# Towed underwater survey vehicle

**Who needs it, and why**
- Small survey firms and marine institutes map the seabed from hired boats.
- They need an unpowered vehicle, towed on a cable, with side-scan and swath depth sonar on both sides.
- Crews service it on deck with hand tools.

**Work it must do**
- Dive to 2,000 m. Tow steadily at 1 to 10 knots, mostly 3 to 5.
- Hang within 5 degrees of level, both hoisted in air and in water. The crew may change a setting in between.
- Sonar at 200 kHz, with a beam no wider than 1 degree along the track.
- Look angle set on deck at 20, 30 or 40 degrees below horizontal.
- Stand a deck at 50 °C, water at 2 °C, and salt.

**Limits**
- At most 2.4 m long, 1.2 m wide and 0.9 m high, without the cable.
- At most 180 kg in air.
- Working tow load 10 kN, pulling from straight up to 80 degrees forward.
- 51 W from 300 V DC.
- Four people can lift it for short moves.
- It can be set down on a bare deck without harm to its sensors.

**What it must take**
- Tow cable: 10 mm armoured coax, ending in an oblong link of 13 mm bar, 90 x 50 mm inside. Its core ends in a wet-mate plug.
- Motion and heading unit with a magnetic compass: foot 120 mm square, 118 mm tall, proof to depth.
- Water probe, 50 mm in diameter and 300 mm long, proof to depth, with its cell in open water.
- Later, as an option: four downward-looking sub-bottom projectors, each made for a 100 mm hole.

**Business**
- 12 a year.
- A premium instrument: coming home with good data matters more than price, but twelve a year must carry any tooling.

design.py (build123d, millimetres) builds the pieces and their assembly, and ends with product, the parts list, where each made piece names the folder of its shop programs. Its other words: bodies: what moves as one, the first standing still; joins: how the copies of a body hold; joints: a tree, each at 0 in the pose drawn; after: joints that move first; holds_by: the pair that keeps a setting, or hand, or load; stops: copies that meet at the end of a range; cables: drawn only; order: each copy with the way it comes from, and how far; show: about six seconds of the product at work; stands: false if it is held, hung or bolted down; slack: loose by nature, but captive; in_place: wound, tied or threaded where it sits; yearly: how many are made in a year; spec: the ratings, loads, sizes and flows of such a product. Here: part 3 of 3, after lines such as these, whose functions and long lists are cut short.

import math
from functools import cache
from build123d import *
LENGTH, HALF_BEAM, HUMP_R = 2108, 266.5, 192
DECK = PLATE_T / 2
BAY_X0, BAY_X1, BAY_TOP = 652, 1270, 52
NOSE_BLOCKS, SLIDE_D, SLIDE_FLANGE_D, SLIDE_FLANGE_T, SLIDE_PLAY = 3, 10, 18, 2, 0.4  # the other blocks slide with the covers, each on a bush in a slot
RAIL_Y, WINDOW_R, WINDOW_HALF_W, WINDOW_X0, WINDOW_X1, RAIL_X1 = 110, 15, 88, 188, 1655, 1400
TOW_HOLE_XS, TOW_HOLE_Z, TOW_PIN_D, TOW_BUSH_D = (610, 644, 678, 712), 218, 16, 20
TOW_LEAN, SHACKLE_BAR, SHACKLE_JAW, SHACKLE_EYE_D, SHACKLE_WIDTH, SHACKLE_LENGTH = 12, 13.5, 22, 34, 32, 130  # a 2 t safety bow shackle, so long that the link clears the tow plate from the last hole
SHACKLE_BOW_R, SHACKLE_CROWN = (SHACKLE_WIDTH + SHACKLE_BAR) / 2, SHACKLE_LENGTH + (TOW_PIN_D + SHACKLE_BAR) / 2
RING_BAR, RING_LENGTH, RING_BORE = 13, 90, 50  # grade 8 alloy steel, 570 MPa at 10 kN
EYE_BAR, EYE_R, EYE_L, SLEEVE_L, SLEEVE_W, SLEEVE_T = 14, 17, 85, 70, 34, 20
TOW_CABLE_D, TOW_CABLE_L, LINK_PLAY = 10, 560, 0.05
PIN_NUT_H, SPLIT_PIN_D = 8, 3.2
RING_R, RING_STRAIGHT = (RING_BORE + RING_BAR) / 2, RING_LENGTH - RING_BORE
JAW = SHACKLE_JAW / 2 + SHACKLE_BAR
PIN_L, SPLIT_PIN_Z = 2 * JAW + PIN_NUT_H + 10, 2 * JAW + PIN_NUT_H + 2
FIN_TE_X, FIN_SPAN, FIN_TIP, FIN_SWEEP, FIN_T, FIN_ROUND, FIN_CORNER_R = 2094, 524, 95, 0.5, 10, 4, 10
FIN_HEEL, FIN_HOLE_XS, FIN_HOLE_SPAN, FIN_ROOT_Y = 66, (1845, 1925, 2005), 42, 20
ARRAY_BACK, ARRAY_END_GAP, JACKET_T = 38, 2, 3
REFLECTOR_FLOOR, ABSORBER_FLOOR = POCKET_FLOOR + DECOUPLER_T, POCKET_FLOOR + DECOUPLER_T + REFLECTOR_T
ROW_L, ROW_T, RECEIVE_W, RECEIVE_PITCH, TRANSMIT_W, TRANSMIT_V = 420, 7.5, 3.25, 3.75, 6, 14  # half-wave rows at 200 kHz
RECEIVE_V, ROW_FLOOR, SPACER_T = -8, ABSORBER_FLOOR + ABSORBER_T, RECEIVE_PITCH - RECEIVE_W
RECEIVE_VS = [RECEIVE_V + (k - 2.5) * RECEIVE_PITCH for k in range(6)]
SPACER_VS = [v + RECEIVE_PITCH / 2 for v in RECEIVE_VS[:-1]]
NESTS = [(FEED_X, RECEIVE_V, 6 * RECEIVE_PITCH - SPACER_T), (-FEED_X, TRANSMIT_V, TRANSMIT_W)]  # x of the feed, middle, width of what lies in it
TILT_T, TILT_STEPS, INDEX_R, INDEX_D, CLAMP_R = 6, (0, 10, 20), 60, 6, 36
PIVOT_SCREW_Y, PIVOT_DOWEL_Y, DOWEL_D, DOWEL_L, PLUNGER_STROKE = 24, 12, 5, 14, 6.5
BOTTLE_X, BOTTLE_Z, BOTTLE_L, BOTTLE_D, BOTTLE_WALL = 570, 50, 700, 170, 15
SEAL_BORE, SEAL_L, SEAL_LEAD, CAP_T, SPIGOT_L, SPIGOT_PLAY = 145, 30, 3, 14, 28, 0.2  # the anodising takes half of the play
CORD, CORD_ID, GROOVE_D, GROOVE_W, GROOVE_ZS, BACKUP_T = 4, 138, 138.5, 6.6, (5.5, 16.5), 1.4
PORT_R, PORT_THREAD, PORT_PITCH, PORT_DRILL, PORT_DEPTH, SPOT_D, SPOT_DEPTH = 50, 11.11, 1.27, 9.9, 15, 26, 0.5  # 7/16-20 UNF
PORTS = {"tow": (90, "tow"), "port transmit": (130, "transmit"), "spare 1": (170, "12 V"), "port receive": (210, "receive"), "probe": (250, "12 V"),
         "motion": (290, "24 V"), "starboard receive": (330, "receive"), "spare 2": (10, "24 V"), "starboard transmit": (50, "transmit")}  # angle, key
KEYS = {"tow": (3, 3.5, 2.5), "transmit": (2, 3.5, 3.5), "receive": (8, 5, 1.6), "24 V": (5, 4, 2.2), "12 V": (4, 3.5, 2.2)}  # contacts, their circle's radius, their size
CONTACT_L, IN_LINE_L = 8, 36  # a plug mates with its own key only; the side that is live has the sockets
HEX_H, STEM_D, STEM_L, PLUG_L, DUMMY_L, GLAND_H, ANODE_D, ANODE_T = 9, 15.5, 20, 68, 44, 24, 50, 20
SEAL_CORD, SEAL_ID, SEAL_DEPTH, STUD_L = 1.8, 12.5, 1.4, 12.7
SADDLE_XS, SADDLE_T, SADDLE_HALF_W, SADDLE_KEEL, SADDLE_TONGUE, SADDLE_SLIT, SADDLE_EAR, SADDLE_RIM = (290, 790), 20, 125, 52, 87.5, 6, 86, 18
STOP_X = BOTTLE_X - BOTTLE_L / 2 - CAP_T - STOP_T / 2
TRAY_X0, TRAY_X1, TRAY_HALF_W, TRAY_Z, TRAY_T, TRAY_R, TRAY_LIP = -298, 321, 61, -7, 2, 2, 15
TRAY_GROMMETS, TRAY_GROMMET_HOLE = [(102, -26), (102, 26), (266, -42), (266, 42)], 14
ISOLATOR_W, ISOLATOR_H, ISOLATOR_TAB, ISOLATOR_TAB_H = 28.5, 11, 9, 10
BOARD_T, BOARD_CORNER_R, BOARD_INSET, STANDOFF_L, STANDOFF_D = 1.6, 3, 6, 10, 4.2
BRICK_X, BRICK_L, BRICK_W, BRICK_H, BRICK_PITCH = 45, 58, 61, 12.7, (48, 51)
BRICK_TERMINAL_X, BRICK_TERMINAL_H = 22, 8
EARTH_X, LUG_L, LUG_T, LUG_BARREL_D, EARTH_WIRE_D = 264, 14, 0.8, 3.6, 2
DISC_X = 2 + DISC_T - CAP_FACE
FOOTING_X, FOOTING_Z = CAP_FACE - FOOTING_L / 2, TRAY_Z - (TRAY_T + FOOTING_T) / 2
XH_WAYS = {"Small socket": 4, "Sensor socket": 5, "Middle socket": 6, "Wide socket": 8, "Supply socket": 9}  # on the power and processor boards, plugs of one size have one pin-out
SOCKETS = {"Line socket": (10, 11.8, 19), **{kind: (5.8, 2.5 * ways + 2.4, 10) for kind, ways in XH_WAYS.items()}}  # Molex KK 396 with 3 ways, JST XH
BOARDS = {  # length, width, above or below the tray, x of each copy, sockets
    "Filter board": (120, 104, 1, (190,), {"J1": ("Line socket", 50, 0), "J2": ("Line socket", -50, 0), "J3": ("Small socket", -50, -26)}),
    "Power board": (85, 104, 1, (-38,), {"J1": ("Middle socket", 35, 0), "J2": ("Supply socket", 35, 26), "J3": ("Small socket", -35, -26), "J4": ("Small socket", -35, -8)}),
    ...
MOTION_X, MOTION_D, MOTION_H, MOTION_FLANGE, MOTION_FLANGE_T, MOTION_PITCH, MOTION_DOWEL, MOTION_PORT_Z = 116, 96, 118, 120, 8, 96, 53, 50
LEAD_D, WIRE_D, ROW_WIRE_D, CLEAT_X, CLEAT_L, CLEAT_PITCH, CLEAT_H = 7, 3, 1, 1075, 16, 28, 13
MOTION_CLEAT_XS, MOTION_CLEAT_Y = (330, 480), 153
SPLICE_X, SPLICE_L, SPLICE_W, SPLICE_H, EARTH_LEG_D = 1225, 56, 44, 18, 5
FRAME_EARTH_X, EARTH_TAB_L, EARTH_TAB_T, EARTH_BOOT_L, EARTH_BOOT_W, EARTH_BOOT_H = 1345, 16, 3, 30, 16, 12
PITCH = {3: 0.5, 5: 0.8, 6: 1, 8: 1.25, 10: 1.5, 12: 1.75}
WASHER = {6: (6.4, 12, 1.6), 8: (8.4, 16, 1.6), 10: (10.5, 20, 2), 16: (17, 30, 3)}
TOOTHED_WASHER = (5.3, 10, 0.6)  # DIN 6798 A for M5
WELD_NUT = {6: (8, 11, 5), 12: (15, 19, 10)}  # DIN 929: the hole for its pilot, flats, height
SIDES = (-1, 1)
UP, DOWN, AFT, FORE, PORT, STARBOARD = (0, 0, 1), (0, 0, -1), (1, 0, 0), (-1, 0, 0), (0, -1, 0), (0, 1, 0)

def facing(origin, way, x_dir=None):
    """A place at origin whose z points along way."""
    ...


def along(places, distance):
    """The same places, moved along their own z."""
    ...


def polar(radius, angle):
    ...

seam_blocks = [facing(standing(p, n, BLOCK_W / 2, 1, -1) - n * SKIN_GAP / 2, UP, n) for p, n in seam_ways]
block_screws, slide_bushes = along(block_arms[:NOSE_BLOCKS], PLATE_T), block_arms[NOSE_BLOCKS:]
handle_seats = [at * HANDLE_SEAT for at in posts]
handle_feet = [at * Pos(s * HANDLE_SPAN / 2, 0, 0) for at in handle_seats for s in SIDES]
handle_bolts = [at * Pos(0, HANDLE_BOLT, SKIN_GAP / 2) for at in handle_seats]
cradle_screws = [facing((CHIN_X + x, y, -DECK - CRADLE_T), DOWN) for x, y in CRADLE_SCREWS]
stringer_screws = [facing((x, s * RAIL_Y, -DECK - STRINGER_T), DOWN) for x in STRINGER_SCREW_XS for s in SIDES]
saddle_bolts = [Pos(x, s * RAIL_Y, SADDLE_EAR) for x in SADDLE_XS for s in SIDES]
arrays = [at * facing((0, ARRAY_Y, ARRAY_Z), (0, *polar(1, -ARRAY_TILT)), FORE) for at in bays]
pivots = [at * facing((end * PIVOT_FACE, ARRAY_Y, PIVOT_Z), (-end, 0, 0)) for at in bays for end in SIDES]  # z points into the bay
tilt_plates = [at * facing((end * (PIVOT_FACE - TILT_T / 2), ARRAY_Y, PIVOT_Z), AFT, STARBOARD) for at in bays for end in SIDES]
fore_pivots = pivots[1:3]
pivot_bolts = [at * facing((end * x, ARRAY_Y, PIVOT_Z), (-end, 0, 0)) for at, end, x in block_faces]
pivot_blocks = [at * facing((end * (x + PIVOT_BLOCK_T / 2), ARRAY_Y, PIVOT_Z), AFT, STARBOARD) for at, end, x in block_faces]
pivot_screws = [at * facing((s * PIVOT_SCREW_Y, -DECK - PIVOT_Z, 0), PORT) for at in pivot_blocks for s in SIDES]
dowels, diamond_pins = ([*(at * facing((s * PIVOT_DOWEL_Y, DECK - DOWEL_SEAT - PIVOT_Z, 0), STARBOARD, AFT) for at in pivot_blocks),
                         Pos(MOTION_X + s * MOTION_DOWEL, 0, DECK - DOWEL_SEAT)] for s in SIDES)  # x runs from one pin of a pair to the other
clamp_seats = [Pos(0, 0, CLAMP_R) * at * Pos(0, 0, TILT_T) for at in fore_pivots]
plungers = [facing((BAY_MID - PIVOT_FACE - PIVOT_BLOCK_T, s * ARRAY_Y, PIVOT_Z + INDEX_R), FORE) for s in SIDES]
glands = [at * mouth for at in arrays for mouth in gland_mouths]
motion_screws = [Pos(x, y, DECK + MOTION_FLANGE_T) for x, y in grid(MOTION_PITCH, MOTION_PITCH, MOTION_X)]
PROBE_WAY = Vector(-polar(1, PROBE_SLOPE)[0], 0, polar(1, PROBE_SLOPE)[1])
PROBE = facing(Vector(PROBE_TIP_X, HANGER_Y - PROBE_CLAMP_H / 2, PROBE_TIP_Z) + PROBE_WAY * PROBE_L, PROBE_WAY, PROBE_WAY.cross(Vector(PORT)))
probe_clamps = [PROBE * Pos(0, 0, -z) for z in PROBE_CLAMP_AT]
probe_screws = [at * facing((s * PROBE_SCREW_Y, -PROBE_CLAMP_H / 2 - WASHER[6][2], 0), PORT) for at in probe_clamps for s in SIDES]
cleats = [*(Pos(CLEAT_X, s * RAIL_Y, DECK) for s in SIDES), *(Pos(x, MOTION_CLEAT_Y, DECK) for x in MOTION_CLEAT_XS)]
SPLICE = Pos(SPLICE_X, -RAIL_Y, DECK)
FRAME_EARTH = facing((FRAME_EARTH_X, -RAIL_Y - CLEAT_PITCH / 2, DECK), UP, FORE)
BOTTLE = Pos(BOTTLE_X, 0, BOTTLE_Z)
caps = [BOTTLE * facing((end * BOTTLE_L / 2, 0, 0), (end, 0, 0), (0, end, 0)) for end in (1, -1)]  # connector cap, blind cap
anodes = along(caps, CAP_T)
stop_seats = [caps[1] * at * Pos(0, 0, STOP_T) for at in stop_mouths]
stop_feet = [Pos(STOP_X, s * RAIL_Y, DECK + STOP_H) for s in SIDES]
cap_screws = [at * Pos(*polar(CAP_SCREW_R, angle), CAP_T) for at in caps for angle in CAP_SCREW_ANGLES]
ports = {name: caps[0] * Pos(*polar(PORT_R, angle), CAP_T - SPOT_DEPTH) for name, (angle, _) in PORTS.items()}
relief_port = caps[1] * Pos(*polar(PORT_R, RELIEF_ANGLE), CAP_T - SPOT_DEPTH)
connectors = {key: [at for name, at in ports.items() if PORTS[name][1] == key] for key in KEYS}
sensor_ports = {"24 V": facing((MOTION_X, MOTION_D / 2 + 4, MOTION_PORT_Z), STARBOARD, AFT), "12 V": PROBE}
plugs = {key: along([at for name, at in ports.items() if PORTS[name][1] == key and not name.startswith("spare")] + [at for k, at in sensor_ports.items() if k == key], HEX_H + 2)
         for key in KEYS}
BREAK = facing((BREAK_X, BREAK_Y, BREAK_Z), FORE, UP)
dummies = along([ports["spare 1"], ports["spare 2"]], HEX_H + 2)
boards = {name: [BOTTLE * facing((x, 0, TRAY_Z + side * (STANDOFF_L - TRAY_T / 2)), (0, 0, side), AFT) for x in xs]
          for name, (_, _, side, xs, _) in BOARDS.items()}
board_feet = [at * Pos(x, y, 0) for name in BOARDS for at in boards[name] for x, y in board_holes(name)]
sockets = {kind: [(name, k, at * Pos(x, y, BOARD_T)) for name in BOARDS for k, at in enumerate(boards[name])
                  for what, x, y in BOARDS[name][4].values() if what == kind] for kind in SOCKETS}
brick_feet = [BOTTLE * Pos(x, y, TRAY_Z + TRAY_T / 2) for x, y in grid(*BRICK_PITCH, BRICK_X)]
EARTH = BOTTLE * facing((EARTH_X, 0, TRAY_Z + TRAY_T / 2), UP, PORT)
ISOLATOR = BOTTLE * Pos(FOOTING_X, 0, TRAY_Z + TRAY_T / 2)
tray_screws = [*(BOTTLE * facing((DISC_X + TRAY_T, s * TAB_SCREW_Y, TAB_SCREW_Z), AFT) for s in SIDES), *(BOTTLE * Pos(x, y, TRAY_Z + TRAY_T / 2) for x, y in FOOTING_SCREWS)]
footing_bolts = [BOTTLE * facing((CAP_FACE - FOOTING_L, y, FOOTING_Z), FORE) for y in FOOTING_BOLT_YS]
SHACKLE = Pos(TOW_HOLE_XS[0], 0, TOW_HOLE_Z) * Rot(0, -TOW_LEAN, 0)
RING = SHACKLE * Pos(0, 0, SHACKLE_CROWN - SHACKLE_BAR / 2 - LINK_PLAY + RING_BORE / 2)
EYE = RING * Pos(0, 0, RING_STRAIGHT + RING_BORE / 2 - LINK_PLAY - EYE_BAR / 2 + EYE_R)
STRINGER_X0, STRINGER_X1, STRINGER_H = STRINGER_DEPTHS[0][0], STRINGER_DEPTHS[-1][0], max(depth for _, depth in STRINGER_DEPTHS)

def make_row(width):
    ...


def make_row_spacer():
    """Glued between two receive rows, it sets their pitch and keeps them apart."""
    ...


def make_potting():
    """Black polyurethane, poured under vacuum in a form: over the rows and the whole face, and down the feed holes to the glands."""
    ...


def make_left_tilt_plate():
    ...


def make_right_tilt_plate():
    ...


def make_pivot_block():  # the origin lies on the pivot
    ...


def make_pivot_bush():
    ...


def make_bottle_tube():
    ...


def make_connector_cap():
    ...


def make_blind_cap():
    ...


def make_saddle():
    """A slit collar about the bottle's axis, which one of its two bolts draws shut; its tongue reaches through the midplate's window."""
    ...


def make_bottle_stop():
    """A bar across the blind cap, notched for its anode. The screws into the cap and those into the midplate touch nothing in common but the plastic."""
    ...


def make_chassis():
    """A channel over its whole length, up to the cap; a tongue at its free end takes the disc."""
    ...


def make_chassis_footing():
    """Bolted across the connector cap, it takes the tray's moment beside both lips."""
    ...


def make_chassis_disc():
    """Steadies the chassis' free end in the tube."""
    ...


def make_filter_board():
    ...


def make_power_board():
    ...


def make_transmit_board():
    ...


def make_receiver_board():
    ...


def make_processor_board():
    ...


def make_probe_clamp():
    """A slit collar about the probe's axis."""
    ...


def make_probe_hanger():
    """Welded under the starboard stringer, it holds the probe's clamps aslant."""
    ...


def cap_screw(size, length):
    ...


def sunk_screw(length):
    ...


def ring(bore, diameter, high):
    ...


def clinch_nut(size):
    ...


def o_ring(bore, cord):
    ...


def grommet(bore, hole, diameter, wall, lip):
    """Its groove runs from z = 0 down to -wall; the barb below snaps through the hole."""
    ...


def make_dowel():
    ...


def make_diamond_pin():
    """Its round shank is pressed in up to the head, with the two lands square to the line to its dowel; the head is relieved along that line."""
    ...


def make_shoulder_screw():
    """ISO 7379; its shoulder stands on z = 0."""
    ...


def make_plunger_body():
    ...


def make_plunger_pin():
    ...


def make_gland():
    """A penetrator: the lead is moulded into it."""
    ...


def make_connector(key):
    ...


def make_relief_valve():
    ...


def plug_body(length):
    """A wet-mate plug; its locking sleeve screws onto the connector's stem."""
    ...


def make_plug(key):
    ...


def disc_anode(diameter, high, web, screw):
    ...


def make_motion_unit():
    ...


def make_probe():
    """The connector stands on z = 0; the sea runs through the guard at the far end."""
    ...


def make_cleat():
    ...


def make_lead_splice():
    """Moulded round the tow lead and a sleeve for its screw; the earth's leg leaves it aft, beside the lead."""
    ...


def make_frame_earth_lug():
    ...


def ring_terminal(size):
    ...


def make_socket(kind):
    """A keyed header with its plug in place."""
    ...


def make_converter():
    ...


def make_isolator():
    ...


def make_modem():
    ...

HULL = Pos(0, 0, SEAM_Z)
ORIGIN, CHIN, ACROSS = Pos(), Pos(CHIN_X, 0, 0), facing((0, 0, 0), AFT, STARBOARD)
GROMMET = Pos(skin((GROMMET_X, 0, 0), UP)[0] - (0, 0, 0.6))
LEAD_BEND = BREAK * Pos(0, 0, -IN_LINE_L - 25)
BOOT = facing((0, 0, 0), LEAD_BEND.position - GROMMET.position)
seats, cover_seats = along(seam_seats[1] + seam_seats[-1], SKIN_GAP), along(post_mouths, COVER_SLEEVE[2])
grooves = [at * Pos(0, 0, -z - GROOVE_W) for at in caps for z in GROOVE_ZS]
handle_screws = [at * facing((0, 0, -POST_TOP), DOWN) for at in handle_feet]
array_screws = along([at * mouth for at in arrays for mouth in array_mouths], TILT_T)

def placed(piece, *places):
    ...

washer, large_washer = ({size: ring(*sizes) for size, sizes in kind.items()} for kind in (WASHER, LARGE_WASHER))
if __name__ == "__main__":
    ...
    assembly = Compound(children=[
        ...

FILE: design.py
        *placed(make_row_spacer(), *(at * facing((0, v, ROW_FLOOR + ROW_T / 2), PORT, AFT) for at in arrays for v in SPACER_VS)),  # Row spacer
        *placed(make_row(TRANSMIT_W), *(at * Pos(0, TRANSMIT_V, ROW_FLOOR) for at in arrays)),  # Transmit row
        *placed(make_potting(), *arrays),  # Potting
        *placed(make_gland(), *glands),  # Array gland
        *placed(make_left_tilt_plate(), *tilt_plates[::2]),  # Left tilt plate
        *placed(make_right_tilt_plate(), *tilt_plates[1::2]),  # Right tilt plate
        *placed(sunk_screw(25), *array_screws),  # Array screw
        *placed(make_pivot_bush(), *along(pivots, TILT_T)),  # Pivot bush
        *placed(make_pivot_block(), *pivot_blocks),  # Pivot block
        *placed(make_dowel(), *dowels),  # Dowel
        *placed(make_diamond_pin(), *diamond_pins),  # Diamond pin
        *placed(cap_screw(6, 20), *pivot_screws),  # Pivot block screw
        *placed(make_shoulder_screw(), *pivot_bolts),  # Pivot bolt
        *placed(washer[6], *clamp_seats),  # Clamp washer
        *placed(cap_screw(6, 20), *along(clamp_seats, WASHER[6][2])),  # Clamp screw
        *placed(make_plunger_body(), *plungers),  # Plunger body
        *placed(make_plunger_pin(), *plungers),  # Plunger pin
        *placed(make_saddle(), *(Pos(x, 0, BOTTLE_Z) * ACROSS for x in SADDLE_XS)),  # Saddle
        *placed(washer[8], *along(saddle_bolts, -WASHER[8][2])),  # Saddle washer
        *placed(cap_screw(8, 90), *saddle_bolts),  # Saddle bolt
        *placed(make_bottle_stop(), Pos(STOP_X, 0, DECK) * ACROSS),  # Bottle stop
        *placed(washer[6], *stop_seats),  # Stop washer
        *placed(cap_screw(6, 35), *along(stop_seats, WASHER[6][2])),  # Stop screw
        *placed(washer[8], *stop_feet),  # Stop bolt washer
        *placed(cap_screw(8, 40), *along(stop_feet, WASHER[8][2])),  # Stop bolt
        *placed(make_bottle_tube(), BOTTLE * ACROSS),  # Bottle tube
        *placed(make_connector_cap(), caps[0]),  # Connector cap
        *placed(make_blind_cap(), caps[1]),  # Blind cap
        *placed(o_ring(CORD_ID, CORD), *along(grooves, (GROOVE_W + BACKUP_T) / 2)),  # Cap seal
        *placed(ring(GROOVE_D, SEAL_BORE - SPIGOT_PLAY, BACKUP_T), *grooves),  # Backup ring
        *placed(ring(*TOOTHED_WASHER), *cap_screws),  # Cap washer
        *placed(cap_screw(5, 25), *along(cap_screws, TOOTHED_WASHER[2])),  # Cap screw
        *placed(make_connector("tow"), *connectors["tow"]),  # Tow connector
        *placed(make_connector("transmit"), *connectors["transmit"]),  # Transmit connector
        *placed(make_connector("receive"), *connectors["receive"]),  # Bulkhead connector
        *placed(make_connector("24 V"), *connectors["24 V"]),  # Motion connector
        *placed(make_connector("12 V"), *connectors["12 V"]),  # Probe connector
        *placed(make_relief_valve(), relief_port),  # Relief valve
        *placed(o_ring(SEAL_ID, SEAL_CORD), *along([*ports.values(), relief_port, *glands], SEAL_DEPTH / 2)),  # Port seal
        *placed(make_plug("tow"), *plugs["tow"]),  # Tow plug
        *placed(make_plug("transmit"), *plugs["transmit"]),  # Transmit plug
        *placed(make_plug("receive"), *plugs["receive"]),  # Lead plug
        *placed(make_plug("24 V"), *plugs["24 V"]),  # Motion plug
        *placed(make_plug("12 V"), *plugs["12 V"]),  # Probe plug
        *placed(plug_body(DUMMY_L), *dummies),  # Dummy plug
        *placed(disc_anode(ANODE_D, ANODE_T, ANODE_T / 2, 6), *anodes),  # Anode
        *placed(cap_screw(6, 20), *along(anodes, ANODE_T / 2)),  # Anode screw
        *placed(make_chassis(), BOTTLE),  # Chassis
        *placed(make_chassis_footing(), BOTTLE * Pos(FOOTING_X, 0, FOOTING_Z)),  # Chassis footing

        *placed(cap_screw(5, 50), *footing_bolts),  # Footing bolt
        *placed(make_chassis_disc(), BOTTLE * Pos(DISC_X, 0, 0) * ACROSS),  # Chassis disc
        *placed(cap_screw(5, 12), *tray_screws),  # Chassis screw
        *placed(grommet(8, TRAY_GROMMET_HOLE, 19, TRAY_T, 2), *(BOTTLE * Pos(x, y, TRAY_Z + TRAY_T / 2) for x, y in TRAY_GROMMETS)),  # Chassis grommet
        *placed(ring(3, STANDOFF_D, STANDOFF_L), *along(board_feet, -STANDOFF_L)),  # Standoff
        *placed(cap_screw(3, 8), *along(board_feet, BOARD_T)),  # Board screw
        *placed(make_filter_board(), *boards["Filter board"]),  # Filter board
        *placed(make_power_board(), *boards["Power board"]),  # Power board
        *placed(make_transmit_board(), *boards["Transmit board"]),  # Transmit board
        *placed(make_receiver_board(), *boards["Receiver board"]),  # Receiver board
        *placed(make_processor_board(), *boards["Processor board"]),  # Processor board
        *placed(make_modem(), *boards["DSL modem"]),  # DSL modem
        *placed(make_socket("Line socket"), *(at for *_, at in sockets["Line socket"])),  # Line socket
        *placed(make_socket("Small socket"), *(at for *_, at in sockets["Small socket"])),  # Small socket
        *placed(make_socket("Sensor socket"), *(at for *_, at in sockets["Sensor socket"])),  # Sensor socket
        *placed(make_socket("Middle socket"), *(at for *_, at in sockets["Middle socket"])),  # Middle socket
        *placed(make_socket("Wide socket"), *(at for *_, at in sockets["Wide socket"])),  # Wide socket
        *placed(make_socket("Supply socket"), *(at for *_, at in sockets["Supply socket"])),  # Supply socket
        *placed(make_converter(), BOTTLE * Pos(BRICK_X, 0, TRAY_Z + TRAY_T / 2)),  # Converter
        *placed(clinch_nut(3), *(at * facing((0, 0, -TRAY_T), DOWN) for at in brick_feet)),  # Converter nut
        *placed(cap_screw(3, 20), *along(brick_feet, BRICK_H)),  # Converter screw
        *placed(clinch_nut(3), EARTH * facing((0, 0, -TRAY_T), DOWN)),  # Earth nut
        *placed(ring_terminal(3), EARTH),  # Earth lug
        *placed(cap_screw(3, 6), *along([EARTH], LUG_T)),  # Earth screw
        *placed(make_isolator(), ISOLATOR),  # Galvanic isolator
        *placed(cap_screw(5, 25), *along([ISOLATOR], ISOLATOR_H)),  # Isolator screw
        *placed(make_motion_unit(), Pos(MOTION_X, 0, DECK)),  # Motion unit
        *placed(cap_screw(6, 14), *motion_screws),  # Motion unit screw
        *placed(make_probe(), PROBE),  # CTD probe
        *placed(make_probe_hanger(), ORIGIN),  # Probe hanger
        *placed(make_probe_clamp(), *probe_clamps),  # Probe clamp
        *placed(washer[6], *along(probe_screws, -WASHER[6][2])),  # Probe washer
        *placed(cap_screw(6, 70), *probe_screws),  # Probe screw
        *placed(make_lead_splice(), SPLICE),  # Lead splice
        *placed(cap_screw(6, 25), *along([SPLICE], SPLICE_H)),  # Splice screw
        *placed(make_frame_earth_lug(), FRAME_EARTH),  # Frame earth lug
        *placed(cap_screw(6, 10), *along([FRAME_EARTH], EARTH_TAB_T)),  # Frame earth screw
        *placed(make_cleat(), *cleats),  # Lead cleat
        *placed(cap_screw(6, 20), *along(cleats, CLEAT_H)),  # Cleat screw
    ])


# ---------------------------------------------------------------- cables
def xyz(vector):
    return [round(v, 3) + 0.0 for v in Vector(vector)]


def spot(at, *offset):
    """A point of a place, in the product's frame."""
    return (HULL * at * Pos(*offset or (0, 0, 0))).position


def cable(d, finish, *corners, bodies=()):
    """A cable along a line whose corners are rounded to 3.3 diameters; bodies: what its first corners ride on."""
    on = [*bodies, *["frame"] * len(corners)]
    runs = [(b - a).normalized() for a, b in zip(corners, corners[1:])]
    through = [[on[0], xyz(corners[0]), xyz(runs[0])]]
    for body, corner, come, go in zip(on[1:], corners[1:], runs, runs[1:]):
        reach = 3.3 * d * math.tan(math.radians(come.get_angle(go)) / 2)
        through += [[body, xyz(corner - come * reach), xyz(come)], [body, xyz(corner + go * reach), xyz(go)]][reach < 0.5:]
    through.append([on[len(runs)], xyz(corners[-1]), xyz(runs[-1])])
    return {"d": d, "finish": finish, "through": through}


def plugged(at, reach):
    """The straight way from reach behind a wet-mate plug to its tail."""
    return spot(at, 0, 0, HEX_H + 2 + PLUG_L + reach), spot(at, 0, 0, HEX_H + 2 + PLUG_L)


PLUG_TAIL_X, ON_DECK = BOTTLE_X + BOTTLE_L / 2 + CAP_T - SPOT_DEPTH + HEX_H + 2 + PLUG_L, DECK + LEAD_D / 2 + 0.2


def cable_tail():
    """The tow cable's core leaves the termination and is tied to the link. A service loop to starboard takes up the whole swing, and leads to the plug."""
    tied = RING_R + (RING_BAR + LEAD_D) / 2
    upper = [spot(EYE, 6, 0, EYE_L), spot(EYE, 16, 0, 30), spot(RING, tied, 0, RING_STRAIGHT + 30), spot(RING, tied, 0, -15)]
    service_loop = [spot(ORIGIN, *p) for p in ((680, 105, 255), (612, 120, 228), (612, 58, 245))]
    return cable(LEAD_D, "black rubber", *upper, *service_loop, spot(BREAK, 0, 0, PLUG_L + 25), spot(BREAK, 0, 0, PLUG_L), bodies=["eye", "eye", "ring", "ring", "shackle", "shackle"])


def tow_lead():
    """From the clip outside through the grommet, down through its splice on the deck, and round to the bottle."""
    y, z, x0, x1 = CLEAT_PITCH / 2 - RAIL_Y, DECK + EARTH_BOOT_H / 2, SPLICE_X - SPLICE_L / 2 - 28, SPLICE_X + SPLICE_L / 2 + 28
    outside_run = [spot(BREAK, 0, 0, -IN_LINE_L), spot(LEAD_BEND), spot(GROMMET * BOOT, 0, 0, -42)]
    inside_run = [spot(ORIGIN, *p) for p in ((x0, y, 120), (x0, y, z), (x1, y, z), (x1, y, BOTTLE_Z + PORT_R))]
    return cable(LEAD_D, "black rubber", *outside_run, *inside_run, *plugged(ports["tow"], x1 - PLUG_TAIL_X))


def motion_lead():
    """From the nose along the starboard side of the deck, over the array's leads, and round to the cap."""
    y, out = MOTION_CLEAT_Y - CLEAT_PITCH / 2, plugged(sensor_ports["24 V"], 32)[::-1]
    run = [(MOTION_X + 100, y, MOTION_PORT_Z), (MOTION_CLEAT_XS[0] - 50, y, ON_DECK), (BAY_X0 + 100, y, ON_DECK), (BAY_X0 + 200, y - 15, 58), (PLUG_TAIL_X + 30, y - 15, 58), (PLUG_TAIL_X + 30, 20, 52)]
    return cable(LEAD_D, "black rubber", *out, *(spot(ORIGIN, *p) for p in run), *plugged(ports["motion"], 30))


def probe_lead():
    """From the probe's head aft under the bottle, and up to the cap."""
    out, y = plugged(PROBE, 25)[::-1], polar(PORT_R, PORTS["probe"][0])[0]
    turn = out[1] + Vector(0, y - out[1].Y, 0)
    return cable(LEAD_D, "black rubber", *out, turn, *(spot(ORIGIN, x, y, -62) for x in (SADDLE_XS[1] - 100, PLUG_TAIL_X + 30)), *plugged(ports["probe"], 30))


def array_lead(side, kind):
    """From its gland through a cleat, and round to the connector cap."""
    name, transmit = ("port", "starboard")[side > 0], kind == "transmit"
    gland, y = glands[2 * (side > 0) + transmit], side * (RAIL_Y + CLEAT_PITCH * (transmit - 0.5))
    start, way = spot(gland, 0, 0, GLAND_H), Plane(gland).z_dir
    cleat = [spot(ORIGIN, x, y, ON_DECK) for x in (CLEAT_X - 30, CLEAT_X + 40 + 20 * transmit)]
    plug = plugged(ports[f"{name} {kind}"], cleat[1].X - PLUG_TAIL_X)
    return cable(LEAD_D, "black rubber", start, start + way * 4, start + way * ((y - start.Y) / way.Y), *cleat, *plug, bodies=[f"{name} array"] * 2)


def row_wires(n, side):
    """Signal and return of each row, from its gland through the resin; the six returns of the receive rows share one core."""
    rows = [(0, v) for v in RECEIVE_VS] + [(1, TRANSMIT_V)]
    return [cable(ROW_WIRE_D, finish, spot(arrays[n - 1], NESTS[k][0] + dx, NESTS[k][1] + (v - NESTS[k][1]) / 4, ARRAY_BACK + STUD_L),
                  spot(arrays[n - 1], NESTS[k][0] + dx, NESTS[k][1] + (v - NESTS[k][1]) / 4, REFLECTOR_FLOOR), spot(arrays[n - 1], NESTS[k][0] + dx, v, ROW_FLOOR + 1), bodies=[f"{side} array"] * 3)
            for k, v in rows for dx, finish in ((-1.5, DATA), (1.5, "black plastic"))]


def pin(board, ref, copy=0):
    """The top of a board's plug."""
    kind, x, y = BOARDS[board][4][ref]
    return spot(boards[board][copy], x, y, BOARD_T + SOCKETS.get(kind, SOCKETS["Wide socket"])[2])


def over(point, z):
    return Vector(point.X, point.Y, spot(BOTTLE).Z + z)


def hop(finish, a, b, z, *via):
    """A wire that leaves one plug, runs at height z in the bottle, and drops into another."""
    return cable(WIRE_D, finish, a, over(a, z), *(spot(BOTTLE, *p) for p in via), over(b, z), b)


def tail(finish, a, z, port, *via):
    """A bulkhead connector's tail, from its plug on a board."""
    return cable(WIRE_D, finish, a, over(a, z), *(spot(BOTTLE, *p) for p in via), spot(ports[port], 0, 0, -CAP_T - SPIGOT_L - 14), spot(ports[port], 0, 0, -STUD_L))


def through_tray(finish, a, high, hole, low, b):
    passage = spot(BOTTLE, *TRAY_GROMMETS[hole], 0)
    return cable(WIRE_D, finish, a, over(a, high), over(passage, high), over(passage, low), over(b, low), b)


def spare_tail(ref, z, port, hole):
    """A spare port lies above the tray, so its tail comes up through a grommet."""
    x, y = TRAY_GROMMETS[hole]
    return tail(DATA, pin("Processor board", ref), z, port, (x - 30, y, -38), (x, y, -38), (x, y, polar(PORT_R, PORTS[port][0])[1]))


isolator_out, isolator_in = (spot(ISOLATOR, 0, s * ISOLATOR_TAB, ISOLATOR_H + ISOLATOR_TAB_H) for s in SIDES)
brick_in, brick_out = (spot(BOTTLE, BRICK_X + s * BRICK_TERMINAL_X, 0, TRAY_Z + TRAY_T / 2 + BRICK_H + BRICK_TERMINAL_H) for s in (1, -1))
HIGH, LOW, DATA = "red plastic", "orange plastic", "grey plastic"


# ---------------------------------------------------------------- order of assembly
def copies(name, numbers):
    return [f"{name}-{n}" for n in (range(1, numbers + 1) if isinstance(numbers, int) else numbers)]


def put(name, numbers, way, travel):
    return {"put": copies(name, numbers), "from": xyz(way), "travel": travel}


def each(name, places, travel, numbers=None):
    """Every copy comes in along the z of its place."""
    ways = {}
    for n in numbers or range(1, len(places) + 1):
        ways.setdefault(tuple(xyz(Plane(places[n - 1]).z_dir)), []).append(n)
    return [put(name, group, way, travel) for way, group in ways.items()]


def unit(name, steps, way, travel):
    """What is built aside, and then put in."""
    return [{"group": name, "steps": steps}, {"put": [f"@{name}"], "from": xyz(way), "travel": travel}]


def cap_steps(n, name, fittings, seals):
    out, rings = Plane(caps[n - 1]).z_dir, (2 * n - 1, 2 * n)
    return [{"put": [f"{name}-1"]}, put("Port seal", seals, out, 10), *(put(fitting, count, out, 30) for fitting, count in fittings),
            put("Backup ring", rings, -out, 30), put("Cap seal", rings, -out, 30), put("Anode", [n], out, 20), put("Anode screw", [n], out, 30)]


def sockets_of(name, copy):
    return {kind: [n for n, (board, k, _) in enumerate(sockets[kind], 1) if (board, k) == (name, copy)] for kind in SOCKETS}


def board_steps(name, copy):
    way = (0, 0, BOARDS[name][2])
    fitted = [put(kind, numbers, way, 10) for kind, numbers in sockets_of(name, copy).items() if numbers]
    return unit(f"{name} {copy + 1}", [{"put": [f"{name}-{copy + 1}"]}, *fitted], way, 40) if fitted else [put(name, 1, way, 40)]


def array_steps(n):
    out, ends = Plane(arrays[n - 1]).z_dir, (2 * n - 1, 2 * n)
    rows = [step for k in range(6) for step in (put("Receive row", [6 * n - 5 + k], out, 30), put("Row spacer", [5 * n - 4 + k], out, 30))][:-1]
    return [{"put": [f"Array housing-{n}"]}, put("Port seal", [len(PORTS) + 1 + k for k in ends], -out, 10), put("Array gland", ends, -out, 20),
            *(put(layer, [n], out, 30) for layer in ("Decoupler", "Reflector", "Absorber")), *rows, put("Transmit row", [n], out, 30), {"put": [f"Potting-{n}"], "in_place": "poured"},
            put("Left tilt plate", [n], -Plane(pivots[2 * n - 2]).z_dir, 20), put("Right tilt plate", [n], -Plane(pivots[2 * n - 1]).z_dir, 20),
            *each("Array screw", array_screws, 30, range(6 * n - 5, 6 * n + 1)), *each("Pivot bush", pivots, 15, ends)]


KEYED = {"tow": ("Tow connector", "Tow plug"), "transmit": ("Transmit connector", "Transmit plug"), "receive": ("Bulkhead connector", "Lead plug"),
         "24 V": ("Motion connector", "Motion plug"), "12 V": ("Probe connector", "Probe plug")}
BOTTLE_STEPS = [
    *cap_steps(1, "Connector cap", [(name, len(connectors[key])) for key, (name, _) in KEYED.items()], len(PORTS)),
    put("Chassis footing", 1, FORE, 20), put("Footing bolt", len(footing_bolts), FORE, 55),
    *unit("chassis", [{"put": ["Chassis-1"]}, put("Converter nut", 4, DOWN, 10), put("Earth nut", 1, DOWN, 10), *each("Standoff", board_feet, 15),
                      put("Chassis grommet", len(TRAY_GROMMETS), UP, 15), put("Chassis disc", 1, FORE, 20), put("Chassis screw", (1, 2), AFT, 15)], UP, 30),
    put("Chassis screw", (3, 4, 5, 6), UP, 15), put("Earth lug", 1, UP, 10), put("Earth screw", 1, UP, 10), put("Galvanic isolator", 1, UP, 20), put("Isolator screw", 1, UP, 30),
    put("Converter", 1, UP, 40), put("Converter screw", 4, UP, 25),
    *(step for name in BOARDS for copy in range(len(boards[name])) for step in board_steps(name, copy)), *each("Board screw", board_feet, 20),
    *unit("tube", [{"put": ["Bottle tube-1"]}, put("Saddle", [1], FORE, 120), put("Saddle", [2], AFT, 150)], FORE, BOTTLE_L),
    put("Cap washer", (1, 2, 3), AFT, 10), put("Cap screw", (1, 2, 3), AFT, 30), *unit("blind cap", cap_steps(2, "Blind cap", [("Relief valve", 1)], [len(PORTS) + 1]), FORE, 40),
    put("Cap washer", (4, 5, 6), FORE, 10), put("Cap screw", (4, 5, 6), FORE, 30), put("Dummy plug", 2, AFT, 30),
    put("Bottle stop", 1, FORE, 30), put("Stop washer", 2, FORE, 10), put("Stop screw", 2, FORE, 40)]
TOW_STEPS = [{"put": ["Tow plate-1"]}, put("Tow arch", [1], FORE, 20), put("Tow arch", [2], AFT, 20), put("Tow foot", 2, DOWN, 20),
             put("Tow cheek", [1], PORT, 20), put("Tow cheek", [2], STARBOARD, 20), put("Tow bush", 4, PORT, 20)]
CRADLE_STEPS = [{"put": ["Bow cradle-1"]}, put("Chin nut", 6, UP, 10), put("Lower float", 1, UP, 220), put("Float washer", 2, UP, 10), put("Float screw", 2, UP, 155)]
HOOD_STEPS = [{"put": ["Upper cover-1"]}, *each("Handle washer", handle_feet, 10), *each("Handle", handle_seats, 20),
              *each("Handle plate", handle_screws[::2], 20), *each("Handle screw", handle_screws, 30)]
RIGGING_STEPS = [{"put": ["Tow ring-1", "Cable eye-1"]},  # one leg of the shackle goes through the link from the side, and the bow is turned upright
                 {"put": ["Shackle-1"], "turn": {"at": xyz(spot(SHACKLE, 0, 0, SHACKLE_CROWN - SHACKLE_BOW_R)), "axis": xyz(Plane(SHACKLE).x_dir), "angle": 90},
                  "path": [xyz(Plane(SHACKLE).z_dir * RING_BAR), [0, -SHACKLE_LENGTH - 48, 0]]}]


# ---------------------------------------------------------------- product
STAINLESS, ALUMINIUM, ACETAL = "stainless steel 316", "aluminium 6061-T6", "acetal (POM)"
MADE = {
    (STAINLESS, "stainless steel"): ["Midplate", "Seam block", "Stringer", "Port stringer", "Bow cradle", "Tow plate", "Tow arch", "Tow foot", "Tow cheek", "Handle plate", "Handle post",
                                     "Tail angle", "Left tilt plate", "Right tilt plate", "Pivot block", "Probe hanger", "Bow weight", "Reflector"],
    (STAINLESS, "black paint"): ["Handle", "Plug bracket"],
    ("HDPE", "#f7d708 plastic"): ["Upper cover", "Lower cover"],
    ("HDPE", "white plastic"): ["Chin plate"],
    ("HDPE", "black plastic"): ["Fin"],
    ("phenolic laminate", "black plastic"): ["Array housing"],
    ("rubber CR", "black rubber"): ["Decoupler"],
    ("rubber EPDM", "black rubber"): ["Bow strip", "Quarter strip"],
    ("phenolic laminate", "brown plastic"): ["Absorber"],
    ("PET", "white plastic"): ["Row spacer"],
    ("foam", "orange plastic"): ["Lower float"],  # rigid syntactic foam for 2000 m, 385 kg/m3
    ("phosphor bronze", "bronze"): ["Tow bush", "Slide bush"],
    (ACETAL, "white plastic"): ["Pivot bush", "Saddle", "Bottle stop", "Probe clamp", "Chassis disc"],
    (ALUMINIUM, "dark grey anodised aluminium"): ["Bottle tube", "Connector cap", "Blind cap"],
    ("aluminium 5052-H32", "aluminium"): ["Chassis"],
    (ALUMINIUM, "aluminium"): ["Chassis footing"],
    ("FR4", "green plastic"): ["Filter board", "Power board", "Transmit board", "Receiver board", "Processor board"],
}
A4 = {
    "Block screw": "ISO4762 M6x16", "Seam screw": "ISO7380 M6x20", "Stringer screw": "ISO4762 M8x12", "Chin screw": "ISO10642 M6x65",
    "Slide screw": "ISO4762 M6x20", "Footing bolt": "ISO4762 M5x50", "Isolator screw": "ISO4762 M5x25",
    "Cradle screw": "ISO4762 M8x12", "Weight washer": "ISO7089 M10", "Weight bolt": "ISO4017 M10x25", "Tow bolt": "ISO4762 M12x40",
    "Shackle washer": "ISO7089 M16", "Float screw": "ISO4762 M8x150", "Earth nut": "CLINCH M3", "Frame earth screw": "ISO4762 M6x10", "Earth screw": "ISO4762 M3x6", "Handle screw": "ISO4762 M8x25", "Post screw": "ISO4762 M8x16",
    "Cover bolt": "ISO4017 M8x22", "Side fin screw": "ISO4762 M8x22", "Top fin screw": "ISO4762 M8x30", "Top fin nut": "ISO7040 M8", "Array screw": "ISO10642 M6x25",
    "Dowel": "ISO2338 5x14", "Pivot block screw": "ISO4762 M6x20", "Clamp washer": "ISO7089 M6", "Clamp screw": "ISO4762 M6x20", "Saddle washer": "ISO7089 M8",
    "Saddle bolt": "ISO4762 M8x90", "Cap screw": "ISO4762 M5x25", "Anode screw": "ISO4762 M6x20", "Chassis screw": "ISO4762 M5x12", "Standoff": "STANDOFF M3x10",
    "Board screw": "ISO4762 M3x8", "Converter nut": "CLINCH M3", "Converter screw": "ISO4762 M3x20", "Motion unit screw": "ISO4762 M6x14",
    "Probe washer": "ISO7089 M6", "Probe screw": "ISO4762 M6x70", "Cleat screw": "ISO4762 M6x20", "Splice screw": "ISO4762 M6x25", "Frame anode screw": "ISO4762 M8x20",
    "Stop washer": "ISO7089 M6", "Stop screw": "ISO4762 M6x35", "Stop bolt washer": "ISO7089 M8", "Stop bolt": "ISO4762 M8x40", "Bracket screw": "ISO4762 M5x10", "Clip screw": "ISO4762 M5x8",
}


def thread(male, d, pitch, z0, z1, at=ORIGIN):
    return {"male": male, "d": d, "pitch": pitch, "from": xyz((at * Pos(0, 0, z0)).position), "to": xyz((at * Pos(0, 0, z1)).position)}


def bought(name, material, finish, grams, *threads):
    return {"bought": name, "material": material, "finish": finish, "grams": grams, **({"threads": list(threads)} if threads else {})}


def steel(name, grams, *threads):
    return bought(name, STAINLESS, "stainless steel", grams, *threads)


STUD = thread(True, PORT_THREAD, PORT_PITCH, 0, -STUD_L)
STEM = (True, STEM_D, PORT_PITCH, HEX_H + STEM_L, HEX_H)
SLEEVE = thread(False, STEM_D, PORT_PITCH, 0, STEM_L - 2)
SHACKLE_SET = "safety bow shackle made 130 mm long inside, with 16 mm bolt, nut and split pin, WLL 2 t"
CABLE_END = "tow cable termination: thimble eye and sleeve, swaged on an oblong grade 8 master link 13 x 90 x 50, galvanised, WLL 1.6 t"
WET_MATE = "polarised by a guide pin, 600 V 5 A, 700 bar"
COMPOSITE = "diced 1-3 piezocomposite, 70% Navy type I ceramic"
PLUNGER = "spring index plunger M12x1.5 with 6 mm pin and pull knob"
BOUGHT = {
    **{name: {"bought": size, "material": STAINLESS, "finish": "stainless steel"} for name, size in A4.items()},
    "Seam washer": steel("large washer ISO 7093 size 6 A4", 3), "Cover sleeve": steel("spacer sleeve 8.4 x 12 x 12 A4", 5),
    **{name: steel("large washer ISO 7093 size 8 A4", 6) for name in ("Handle washer", "Cover washer", "Float washer")},
    "Tow washer": steel("wedge-locking washer pair M12 A4, 13 x 19.5 x 2", 2),
    **{name: steel(f"hexagon weld nut DIN 929 M{size} A4", grams, thread(False, size, PITCH[size], 0, WELD_NUT[size][2])) for name, size, grams in (("Tow nut", 12, 14), ("Chin nut", 6, 3))},
    "Cap washer": steel("toothed lock washer DIN 6798 A 5.3 A4", 0.24),
    "Earth lug": bought("tinned ring terminal M3, crimped on 1 mm2 wire", "copper", "tin", 1),
    "Frame earth lug": steel("subsea earth terminal M6: solid 316 tongue, overmoulded in polyurethane on a water-blocked 1.5 mm2 lead, 700 bar", 18),
    "Lead splice": bought("moulded subsea Y splice with mounting sleeve, water-blocked, 600 V, 700 bar", "polyurethane resin", "black plastic", 50),
    "Plug clip": steel("rubber-lined P-clip DIN 3016, 15 x 15, A4", 9), "Tail tie": bought("cable tie 7.6 wide, weatherproof", "PA6", "black plastic", 1),
    "Diamond pin": steel("diamond locating pin, shank 4 m6 x 7, head 4.95 x 7, A4", 1.4),
    "Pivot bolt": steel("shoulder screw ISO 7379 10 x 12 A4", 22, thread(True, 8, PITCH[8], 0, -13)),
    "Shackle": steel(SHACKLE_SET, 425), "Shackle bolt": steel(SHACKLE_SET, 125, thread(True, TOW_PIN_D, 2, -PIN_L, 2 - 2 * JAW)),
    "Shackle nut": steel(SHACKLE_SET, 20, thread(False, TOW_PIN_D, 2, 0, PIN_NUT_H)), "Split pin": {**steel("split pin ISO 1234 3.2 x 28 A4", 2), "set": True},
    "Tow ring": bought(CABLE_END, "alloy steel 42CrMo4", "dark grey paint", 290), "Cable eye": bought(CABLE_END, STAINLESS, "blackened steel", 520),
    "Lead grommet": bought("split grommet 7 x 32 with bend-relief boot, for a 6 mm wall", "rubber EPDM", "black rubber", 25),
    "Chassis grommet": bought("grommet 8 x 14 for a 2 mm wall", "rubber EPDM", "black rubber", 1),
    "Receive row": bought(f"hydrophone stave 200 kHz, 420 x 3.25, {COMPOSITE}, 0.9 nF", "PZT ceramic", "silver", 57),
    "Transmit row": bought(f"projector stave 200 kHz, 420 x 6, {COMPOSITE}, 1.7 nF and 125 ohm in water", "PZT ceramic", "silver", 106),
    "Potting": bought("water-matched polyurethane potting resin", "polyurethane resin", "black plastic", 520),
    "Array gland": steel("moulded cable penetrator 7/16-20 UNF with face seal, 700 bar", 35, STUD),
    "Plunger body": steel(PLUNGER, 20, thread(True, 12, 1.5, 0, -19)), "Plunger pin": bought(PLUNGER, STAINLESS, "black plastic", 14),
    "Cap seal": {"bought": "ORING 138x4", "material": "rubber NBR", "finish": "black rubber"},
    "Port seal": {"bought": "ORING 12.5x1.8", "material": "rubber NBR", "finish": "black rubber"},
    "Backup ring": bought("backup ring 138.5 x 3.2 x 1.4, NBR 90", "rubber NBR", "black rubber", 2),
    **{name: steel(f"wet-mate bulkhead connector 7/16-20 UNF, {KEYS[key][0]} {'pins' if key == 'tow' else 'sockets'}, {WET_MATE}", 55, STUD, thread(*STEM)) for key, (name, _) in KEYED.items()},
    "Relief valve": steel("pressure relief valve 7/16-20 UNF, 1 bar", 40, STUD),
    **{name: bought(f"wet-mate in-line plug with locking sleeve, {KEYS[key][0]} {'sockets' if key == 'tow' else 'pins'}, {WET_MATE}", "rubber CR", "black rubber", 40, SLEEVE)
       for key, (_, name) in KEYED.items()},
    "Cable plug": bought(f"wet-mate in-line plug with locking sleeve, 3 sockets, {WET_MATE}", "rubber CR", "#e8b820 plastic", 40, SLEEVE),
    "Lead connector": bought(f"wet-mate in-line connector, 3 pins, {WET_MATE}", "rubber CR", "black rubber", 25, thread(True, STEM_D, PORT_PITCH, STEM_L - 2, 0)),
    "Galvanic isolator": bought("galvanic isolator: diode block 35 A, 1000 V, that blocks 1.2 V each way, with insulated base", "PBT-GF30", "black plastic", 25),
    "Dummy plug": bought("wet-mate dummy plug with locking sleeve", "rubber CR", "black rubber", 25, SLEEVE),
    "Anode": bought("zinc disc anode 50 x 20", "zinc", "zinc", 225), "Frame anode": bought("zinc disc anode 90 x 25", "zinc", "zinc", 1000),
    "Line socket": bought("Molex KK 396 header and plug, 3 ways with the middle pin left out, 600 V 7 A", "PA6", "white plastic", 2),
    **{kind: bought(f"JST XH header and plug, {ways} ways, 3 A", "PA6", "white plastic", ways / 4) for kind, ways in XH_WAYS.items()},
    "Converter": bought("isolated half-brick DC-DC converter, 180-375 V in, 24 V 100 W out", "aluminium", "black plastic", 110),
    "DSL modem": bought("ADSL modem module 5 V 3 W with Ethernet", "FR4", "green plastic", 70),
    "Motion unit": bought("subsea motion and heading reference unit with three-axis compass, 0.5 deg, 24 V 4 W, RS-232, 3000 m", "titanium grade 2", "titanium", 2600,
                          thread(*STEM, Pos(-MOTION_X, 0, -DECK) * sensor_ports["24 V"])),
    "CTD probe": bought("CTD probe 12 V 1 W, RS-232, 2000 m", "titanium grade 2", "titanium", 1100, thread(*STEM)),
    "Lead cleat": bought("twin cable cleat for 7 mm leads", "PA6", "black plastic", 9),
}


def array_body(n):
    return [*(f"{name}-{n}" for name in ("Array housing", "Decoupler", "Reflector", "Absorber", "Transmit row", "Potting", "Left tilt plate", "Right tilt plate")),
            *(c for name, count in (("Receive row", 6), ("Row spacer", 5), ("Array screw", 6), ("Array gland", 2), ("Pivot bush", 2))
              for c in copies(name, range(count * (n - 1) + 1, count * n + 1))), *copies("Port seal", (len(PORTS) + 2 * n, len(PORTS) + 2 * n + 1))]


def joined(names, other, how):
    return [[name, other, how] for name in names]


def array_joins(n):
    return [*joined([f"Decoupler-{n}", f"Potting-{n}"], f"Array housing-{n}", "glue"), *joined([f"Decoupler-{n}", f"Absorber-{n}"], f"Reflector-{n}", "glue"),
            *joined([f"Transmit row-{n}", *copies("Receive row", range(6 * n - 5, 6 * n + 1))], f"Absorber-{n}", "glue"),
            *([f"Row spacer-{5 * n - 4 + k}", f"Receive row-{6 * n - 5 + k}", "glue"] for k in range(5)),
            [f"Pivot bush-{2 * n - 1}", f"Left tilt plate-{n}", "press"], [f"Pivot bush-{2 * n}", f"Right tilt plate-{n}", "press"]]


NAMES, FORE_PLATES = {1: "port", 2: "starboard"}, {1: "Right tilt plate-1", 2: "Left tilt plate-2"}
product = {
    "name": "Towed side-scan and swath bathymetry vehicle",
    "yearly": 12,
    "pieces": {**{name: {"folder": name.lower().replace(" ", "_"), "material": material, "finish": finish} for (material, finish), names in MADE.items() for name in names}, **BOUGHT},
    "bodies": {"frame": ["Midplate-1"], "shackle": ["Shackle-1", *copies("Shackle washer", 2), "Shackle bolt-1", "Shackle nut-1", "Split pin-1"], "ring": ["Tow ring-1", "Tail tie-1"], "eye": ["Cable eye-1"],
               **{f"{side} array": array_body(n) for n, side in NAMES.items()}, **{f"{side} plunger": [f"Plunger pin-{n}"] for n, side in NAMES.items()}},
    "joins": [
        *(join for arch in copies("Tow arch", 2) for join in joined(["Tow plate-1", *copies("Tow foot", 2), *copies("Tow cheek", 2)], arch, "weld")),  # TIG
        *(join for n, stringer in ((1, "Port stringer-1"), (2, "Stringer-1")) for join in ([f"Tow cheek-{n}", f"Tow foot-{n}", "weld"], *joined(copies("Tow nut", range(n, 7, 2)), stringer, "weld"))),
        *joined(copies("Tow bush", 4), "Tow plate-1", "press"), *joined(copies("Dowel", len(dowels)) + copies("Diamond pin", len(diamond_pins)), "Midplate-1", "press"),
        *joined(["Bow strip-1", *copies("Quarter strip", 2)], "Midplate-1", "glue"), *joined(copies("Chin nut", 6), "Bow cradle-1", "weld"), ["Probe hanger-1", "Stringer-1", "weld"],
        *joined([*copies("Standoff", len(board_feet)), *copies("Converter nut", 4), "Earth nut-1"], "Chassis-1", "press"),  # self-clinching
        *([f"{kind}-{n}", f"{board}-{k + 1}", "solder"] for kind in SOCKETS for n, (board, k, _) in enumerate(sockets[kind], 1)),
        *joined(copies("Probe clamp", 2), "CTD probe-1", "clamp"), *joined(copies("Saddle", 2), "Bottle tube-1", "clamp"),
        ["Plug clip-1", "Lead connector-1", "clamp"], ["Tail tie-1", "Tow ring-1", "tie"], ["Lead grommet-1", "Upper cover-1", "snap"],
        *array_joins(1), *array_joins(2)],
    "joints": [
        {"name": "tow swing", "type": "hinge", "on": "frame", "moves": "shackle", "at": xyz(spot(SHACKLE)), "axis": [0, -1, 0], "range": [-TOW_LEAN, 80 - TOW_LEAN],
         "holds_by": "load"},  # the range is that of towing, with no stop
        {"name": "ring swing", "type": "hinge", "on": "shackle", "moves": "ring", "at": xyz(spot(SHACKLE, 0, 0, SHACKLE_CROWN)), "axis": [0, -1, 0], "holds_by": "load", "slack": True},
        {"name": "eye swing", "type": "hinge", "on": "ring", "moves": "eye", "at": xyz(spot(RING, 0, 0, RING_STRAIGHT)), "axis": [0, -1, 0], "holds_by": "load", "slack": True},
        *({"name": f"{side} index", "type": "slide", "on": "frame", "moves": f"{side} plunger", "at": xyz(spot(plungers[n - 1])), "axis": list(FORE), "range": [0, PLUNGER_STROKE]}
          for n, side in NAMES.items()),
        *({"name": f"{side} tilt", "type": "hinge", "on": "frame", "moves": f"{side} array", "at": xyz(spot(pivots[2 * n - 1])), "axis": [3 - 2 * n, 0, 0], "range": [0, TILT_STEPS[-1]],
           "after": {f"{side} index": PLUNGER_STROKE}, "holds_by": [f"Clamp washer-{n}", FORE_PLATES[n]]} for n, side in NAMES.items())],
    "stops": [{"joint": f"{side} tilt", "at": angle, "between": [FORE_PLATES[n], f"Clamp screw-{n}"]} for n, side in NAMES.items() for angle in (0, TILT_STEPS[-1])],
    # Rails
    #   300 V DC, 0.17 A: deck unit > tow cable > tow lead > filter board (fuse, surge clamp, choke, DSL split) > converter. Switching off the deck unit stops everything.
    #   earth: the tow cable's armour > its own core of the tow lead > moulded splice > moulded terminal > midplate; and > galvanic isolator > earth screw > chassis >
    #     footing > connector cap > tube > blind cap, by toothed washers and screws in bare threads. The isolator passes a fault's current but not the 0.7 V
    #     between aluminium and stainless, so the caps' anodes feed the bottle alone.
    #   24 V, 1.9 A: converter > power board > both transmit boards (0.5 A each, limited to 0.8 A), and the processor board for the motion unit and a spare port
    #   12 V, 0.5 A: power board > processor board > CTD probe and the other spare port
    #   5 V, 1.6 A: power board > processor board > both receiver boards and the DSL modem
    #   each projector stave, 360 W at 215 V while it pings: its transmit board > tail > array lead; each set of six hydrophone staves: array lead > tail > its receiver board > processor board
    #   motion unit (roll, pitch, heave and heading), CTD probe and two spare ports: RS-232 with supply from the processor board; processor board > Ethernet > DSL modem > filter board > tow cable
    "cables": [
        cable(TOW_CABLE_D, "blackened steel", *(spot(EYE, 0, 0, EYE_L + SLEEVE_L + z) for z in (0, TOW_CABLE_L)), bodies=["eye"] * 2),
        cable_tail(), tow_lead(), motion_lead(), probe_lead(),
        cable(EARTH_LEG_D, "green plastic", spot(SPLICE, SPLICE_L / 4, -CLEAT_PITCH / 2, EARTH_BOOT_H / 2), spot(FRAME_EARTH, EARTH_TAB_L + EARTH_BOOT_L, 0, EARTH_BOOT_H / 2)),
        *(array_lead(side, kind) for side in SIDES for kind in ("receive", "transmit")),
        *(wire for n, side in NAMES.items() for wire in row_wires(n, side)),
        tail(HIGH, pin("Filter board", "J1"), PORT_R, "tow"),
        cable(EARTH_WIRE_D, "green plastic", isolator_in, over(isolator_in, 28), spot(BOTTLE, FOOTING_X, WIRE_D, PORT_R), spot(ports["tow"], WIRE_D, 0, -STUD_L)),
        cable(EARTH_WIRE_D, "green plastic", *(spot(EARTH, x, 0, z) for x, z in ((LUG_L, (LUG_BARREL_D + LUG_T) / 2), (LUG_L + 10, (LUG_BARREL_D + LUG_T) / 2), (LUG_L + 10, 36))),
              over(isolator_out, 30), isolator_out),
        hop(HIGH, pin("Filter board", "J2"), brick_in, 40),
        hop(LOW, brick_out, pin("Power board", "J1"), 28),
        hop(LOW, pin("Power board", "J3"), pin("Transmit board", "J1"), 27),
        hop(LOW, pin("Power board", "J4"), pin("Transmit board", "J1", 1), 42),
        tail(HIGH, pin("Transmit board", "J2"), 46, "starboard transmit"),
        tail(HIGH, pin("Transmit board", "J2", 1), 56, "port transmit", (-20, -32, 52)),
        through_tray(DATA, pin("Filter board", "J3"), 34, 0, -50, pin("DSL modem", "line")),
        through_tray(LOW, pin("Power board", "J2"), 34, 1, -41, pin("Processor board", "J1")),
        tail(DATA, pin("Receiver board", "J1"), -41, "starboard receive", (262, 24, -46)),
        tail(DATA, pin("Receiver board", "J1", 1), -41, "port receive", (-50, 0, -41), (-20, 0, -41), (20, -34, -44), (265, -34, -44)),
        hop(DATA, pin("Receiver board", "J2"), pin("Processor board", "J2"), -41),
        hop(DATA, pin("Receiver board", "J2", 1), pin("Processor board", "J3"), -41),
        hop(DATA, pin("Processor board", "J4"), pin("DSL modem", "data"), -54),
        spare_tail("J5", -54, "spare 2", 3),
        tail(DATA, pin("Processor board", "J6"), -56, "motion"),
        tail(DATA, pin("Processor board", "J7"), -56, "probe"),
        spare_tail("J8", -56, "spare 1", 2)],
    "order": [
        {"put": ["Midplate-1"]}, put("Dowel", len(dowels), UP, 20), put("Diamond pin", len(diamond_pins), UP, 20),

        put("Seam block", len(seam_blocks), DOWN, 40), put("Block screw", NOSE_BLOCKS, UP, 20),
        put("Slide bush", len(slide_bushes), UP, 20), put("Slide screw", len(slide_bushes), UP, 25),
        *unit("port stringer", [{"put": ["Port stringer-1"]}, put("Tow nut", (1, 3, 5), DOWN, STRINGER_H)], DOWN, 20),
        *unit("starboard stringer", [{"put": ["Stringer-1"]}, put("Tow nut", (2, 4, 6), DOWN, STRINGER_H), put("Probe hanger", 1, PORT, 20)], DOWN, 20),
        put("Stringer screw", len(stringer_screws), DOWN, 45),
        put("Bow weight", 1, DOWN, 40), put("Weight washer", 4, UP, 10), put("Weight bolt", 4, UP, 30), put("Frame anode", 2, UP, 20), put("Frame anode screw", 2, UP, 35),
        put("Motion unit", 1, UP, 30), put("Motion unit screw", 4, UP, 20),
        *unit("bottle", BOTTLE_STEPS, UP, 150), put("Stop bolt washer", 2, UP, 10), put("Stop bolt", 2, UP, 45), put("Saddle washer", 4, UP, 10), put("Saddle bolt", 4, UP, 100),
        *unit("tow frame", TOW_STEPS, UP, 160), put("Tow washer", 6, UP, 10), put("Tow bolt", 6, UP, 50),
        put("Pivot block", 4, UP, 20), put("Pivot block screw", 8, DOWN, 30),
        *unit("port array", array_steps(1), PORT, 150), *unit("starboard array", array_steps(2), STARBOARD, 150),
        *each("Pivot bolt", pivots, 30), *each("Clamp washer", fore_pivots, 10), *each("Clamp screw", fore_pivots, 25),
        {"put": copies("Plunger body", 2) + copies("Plunger pin", 2), "from": list(FORE), "travel": 30},
        *unit("probe", [{"put": ["CTD probe-1"]}, put("Probe clamp", [1], PROBE_WAY, 80), put("Probe clamp", [2], -PROBE_WAY, 200), put("Probe plug", [2], PROBE_WAY, 30)], PORT, 30),
        put("Probe washer", 4, PORT, 10), put("Probe screw", 4, PORT, 75),
        *(step for key, (_, name) in KEYED.items() for step in each(name, plugs[key][:1] if key == "12 V" else plugs[key], 30)),
        put("Lead splice", 1, UP, 20), put("Splice screw", 1, UP, 30), put("Frame earth lug", 1, UP, 10), put("Frame earth screw", 1, UP, 15),
        *unit("cradle", CRADLE_STEPS, DOWN, 60), put("Cradle screw", len(cradle_screws), DOWN, 20),
        put("Lead cleat", len(cleats), UP, 20), put("Cleat screw", len(cleats), UP, 25), put("Handle post", 4, UP, 20), put("Post screw", 8, UP, 20),
        put("Fin", (2, 3), UP, 20), put("Tail angle", 2, UP, 20), put("Side fin screw", 6, UP, 30), put("Fin", [1], UP, 70), put("Top fin screw", 3, PORT, 35), put("Top fin nut", 3, STARBOARD, 20),
        put("Bow strip", 1, UP, 20), put("Quarter strip", 2, UP, 20),
        put("Lower cover", 1, DOWN, 220), put("Chin plate", 1, DOWN, 20), put("Chin screw", 6, DOWN, 70),
        *unit("hood", HOOD_STEPS, UP, 540), put("Plug bracket", 1, AFT, 20), put("Bracket screw", 2, AFT, 15),
        put("Lead grommet", 1, UP, 20),  # the lead's end is drawn up through the hole, and the split grommet closed round it
        *unit("break", [{"put": ["Lead connector-1"]}, put("Plug clip", 1, AFT, 40)], STARBOARD, 30), put("Clip screw", 1, STARBOARD, 15),
        *each("Seam washer", seats, 10), *each("Seam screw", seats, 25), *each("Cover sleeve", handle_bolts, 15), *each("Cover washer", handle_bolts, 10), *each("Cover bolt", handle_bolts, 30),
        *unit("rigging", RIGGING_STEPS, UP, 50), put("Shackle washer", 2, FORE, 40), put("Shackle bolt", 1, STARBOARD, 75), put("Shackle nut", 1, PORT, 25), put("Split pin", 1, Plane(SHACKLE).x_dir, 30),
        put("Cable plug", 1, FORE, 32), {"put": ["Tail tie-1"], "in_place": "tied"}],
    "show": [
        {"move": {"port index": PLUNGER_STROKE, "starboard index": PLUNGER_STROKE}, "seconds": 0.4},
        {"move": {"port tilt": TILT_STEPS[-1], "starboard tilt": TILT_STEPS[-1]}, "seconds": 1.4},
        {"move": {"port index": 0, "starboard index": 0}, "seconds": 0.4},
        {"move": {"tow swing": 80 - TOW_LEAN}, "seconds": 1.8},
        {"move": {"tow swing": 30, "ring swing": 5, "eye swing": 5}, "seconds": 1},
        {"move": {"tow swing": 0, "ring swing": 0, "eye swing": 0}, "seconds": 1.2}],
    "stands": False,  # it hangs on its tow cable. On the second hole it tows near level, on the third it hoists near level; the first is for speed, when drag pulls the tail up
    "spec": {"size": [LENGTH, 2 * (FIN_ROOT_Y + FIN_SPAN), None], "grams": 147000, "volts": 300, "watts": 51,
             "loads": [{"on": "Shackle-1", "newtons": 10000, "way": [-0.5, 0, 0.87]}]},
}
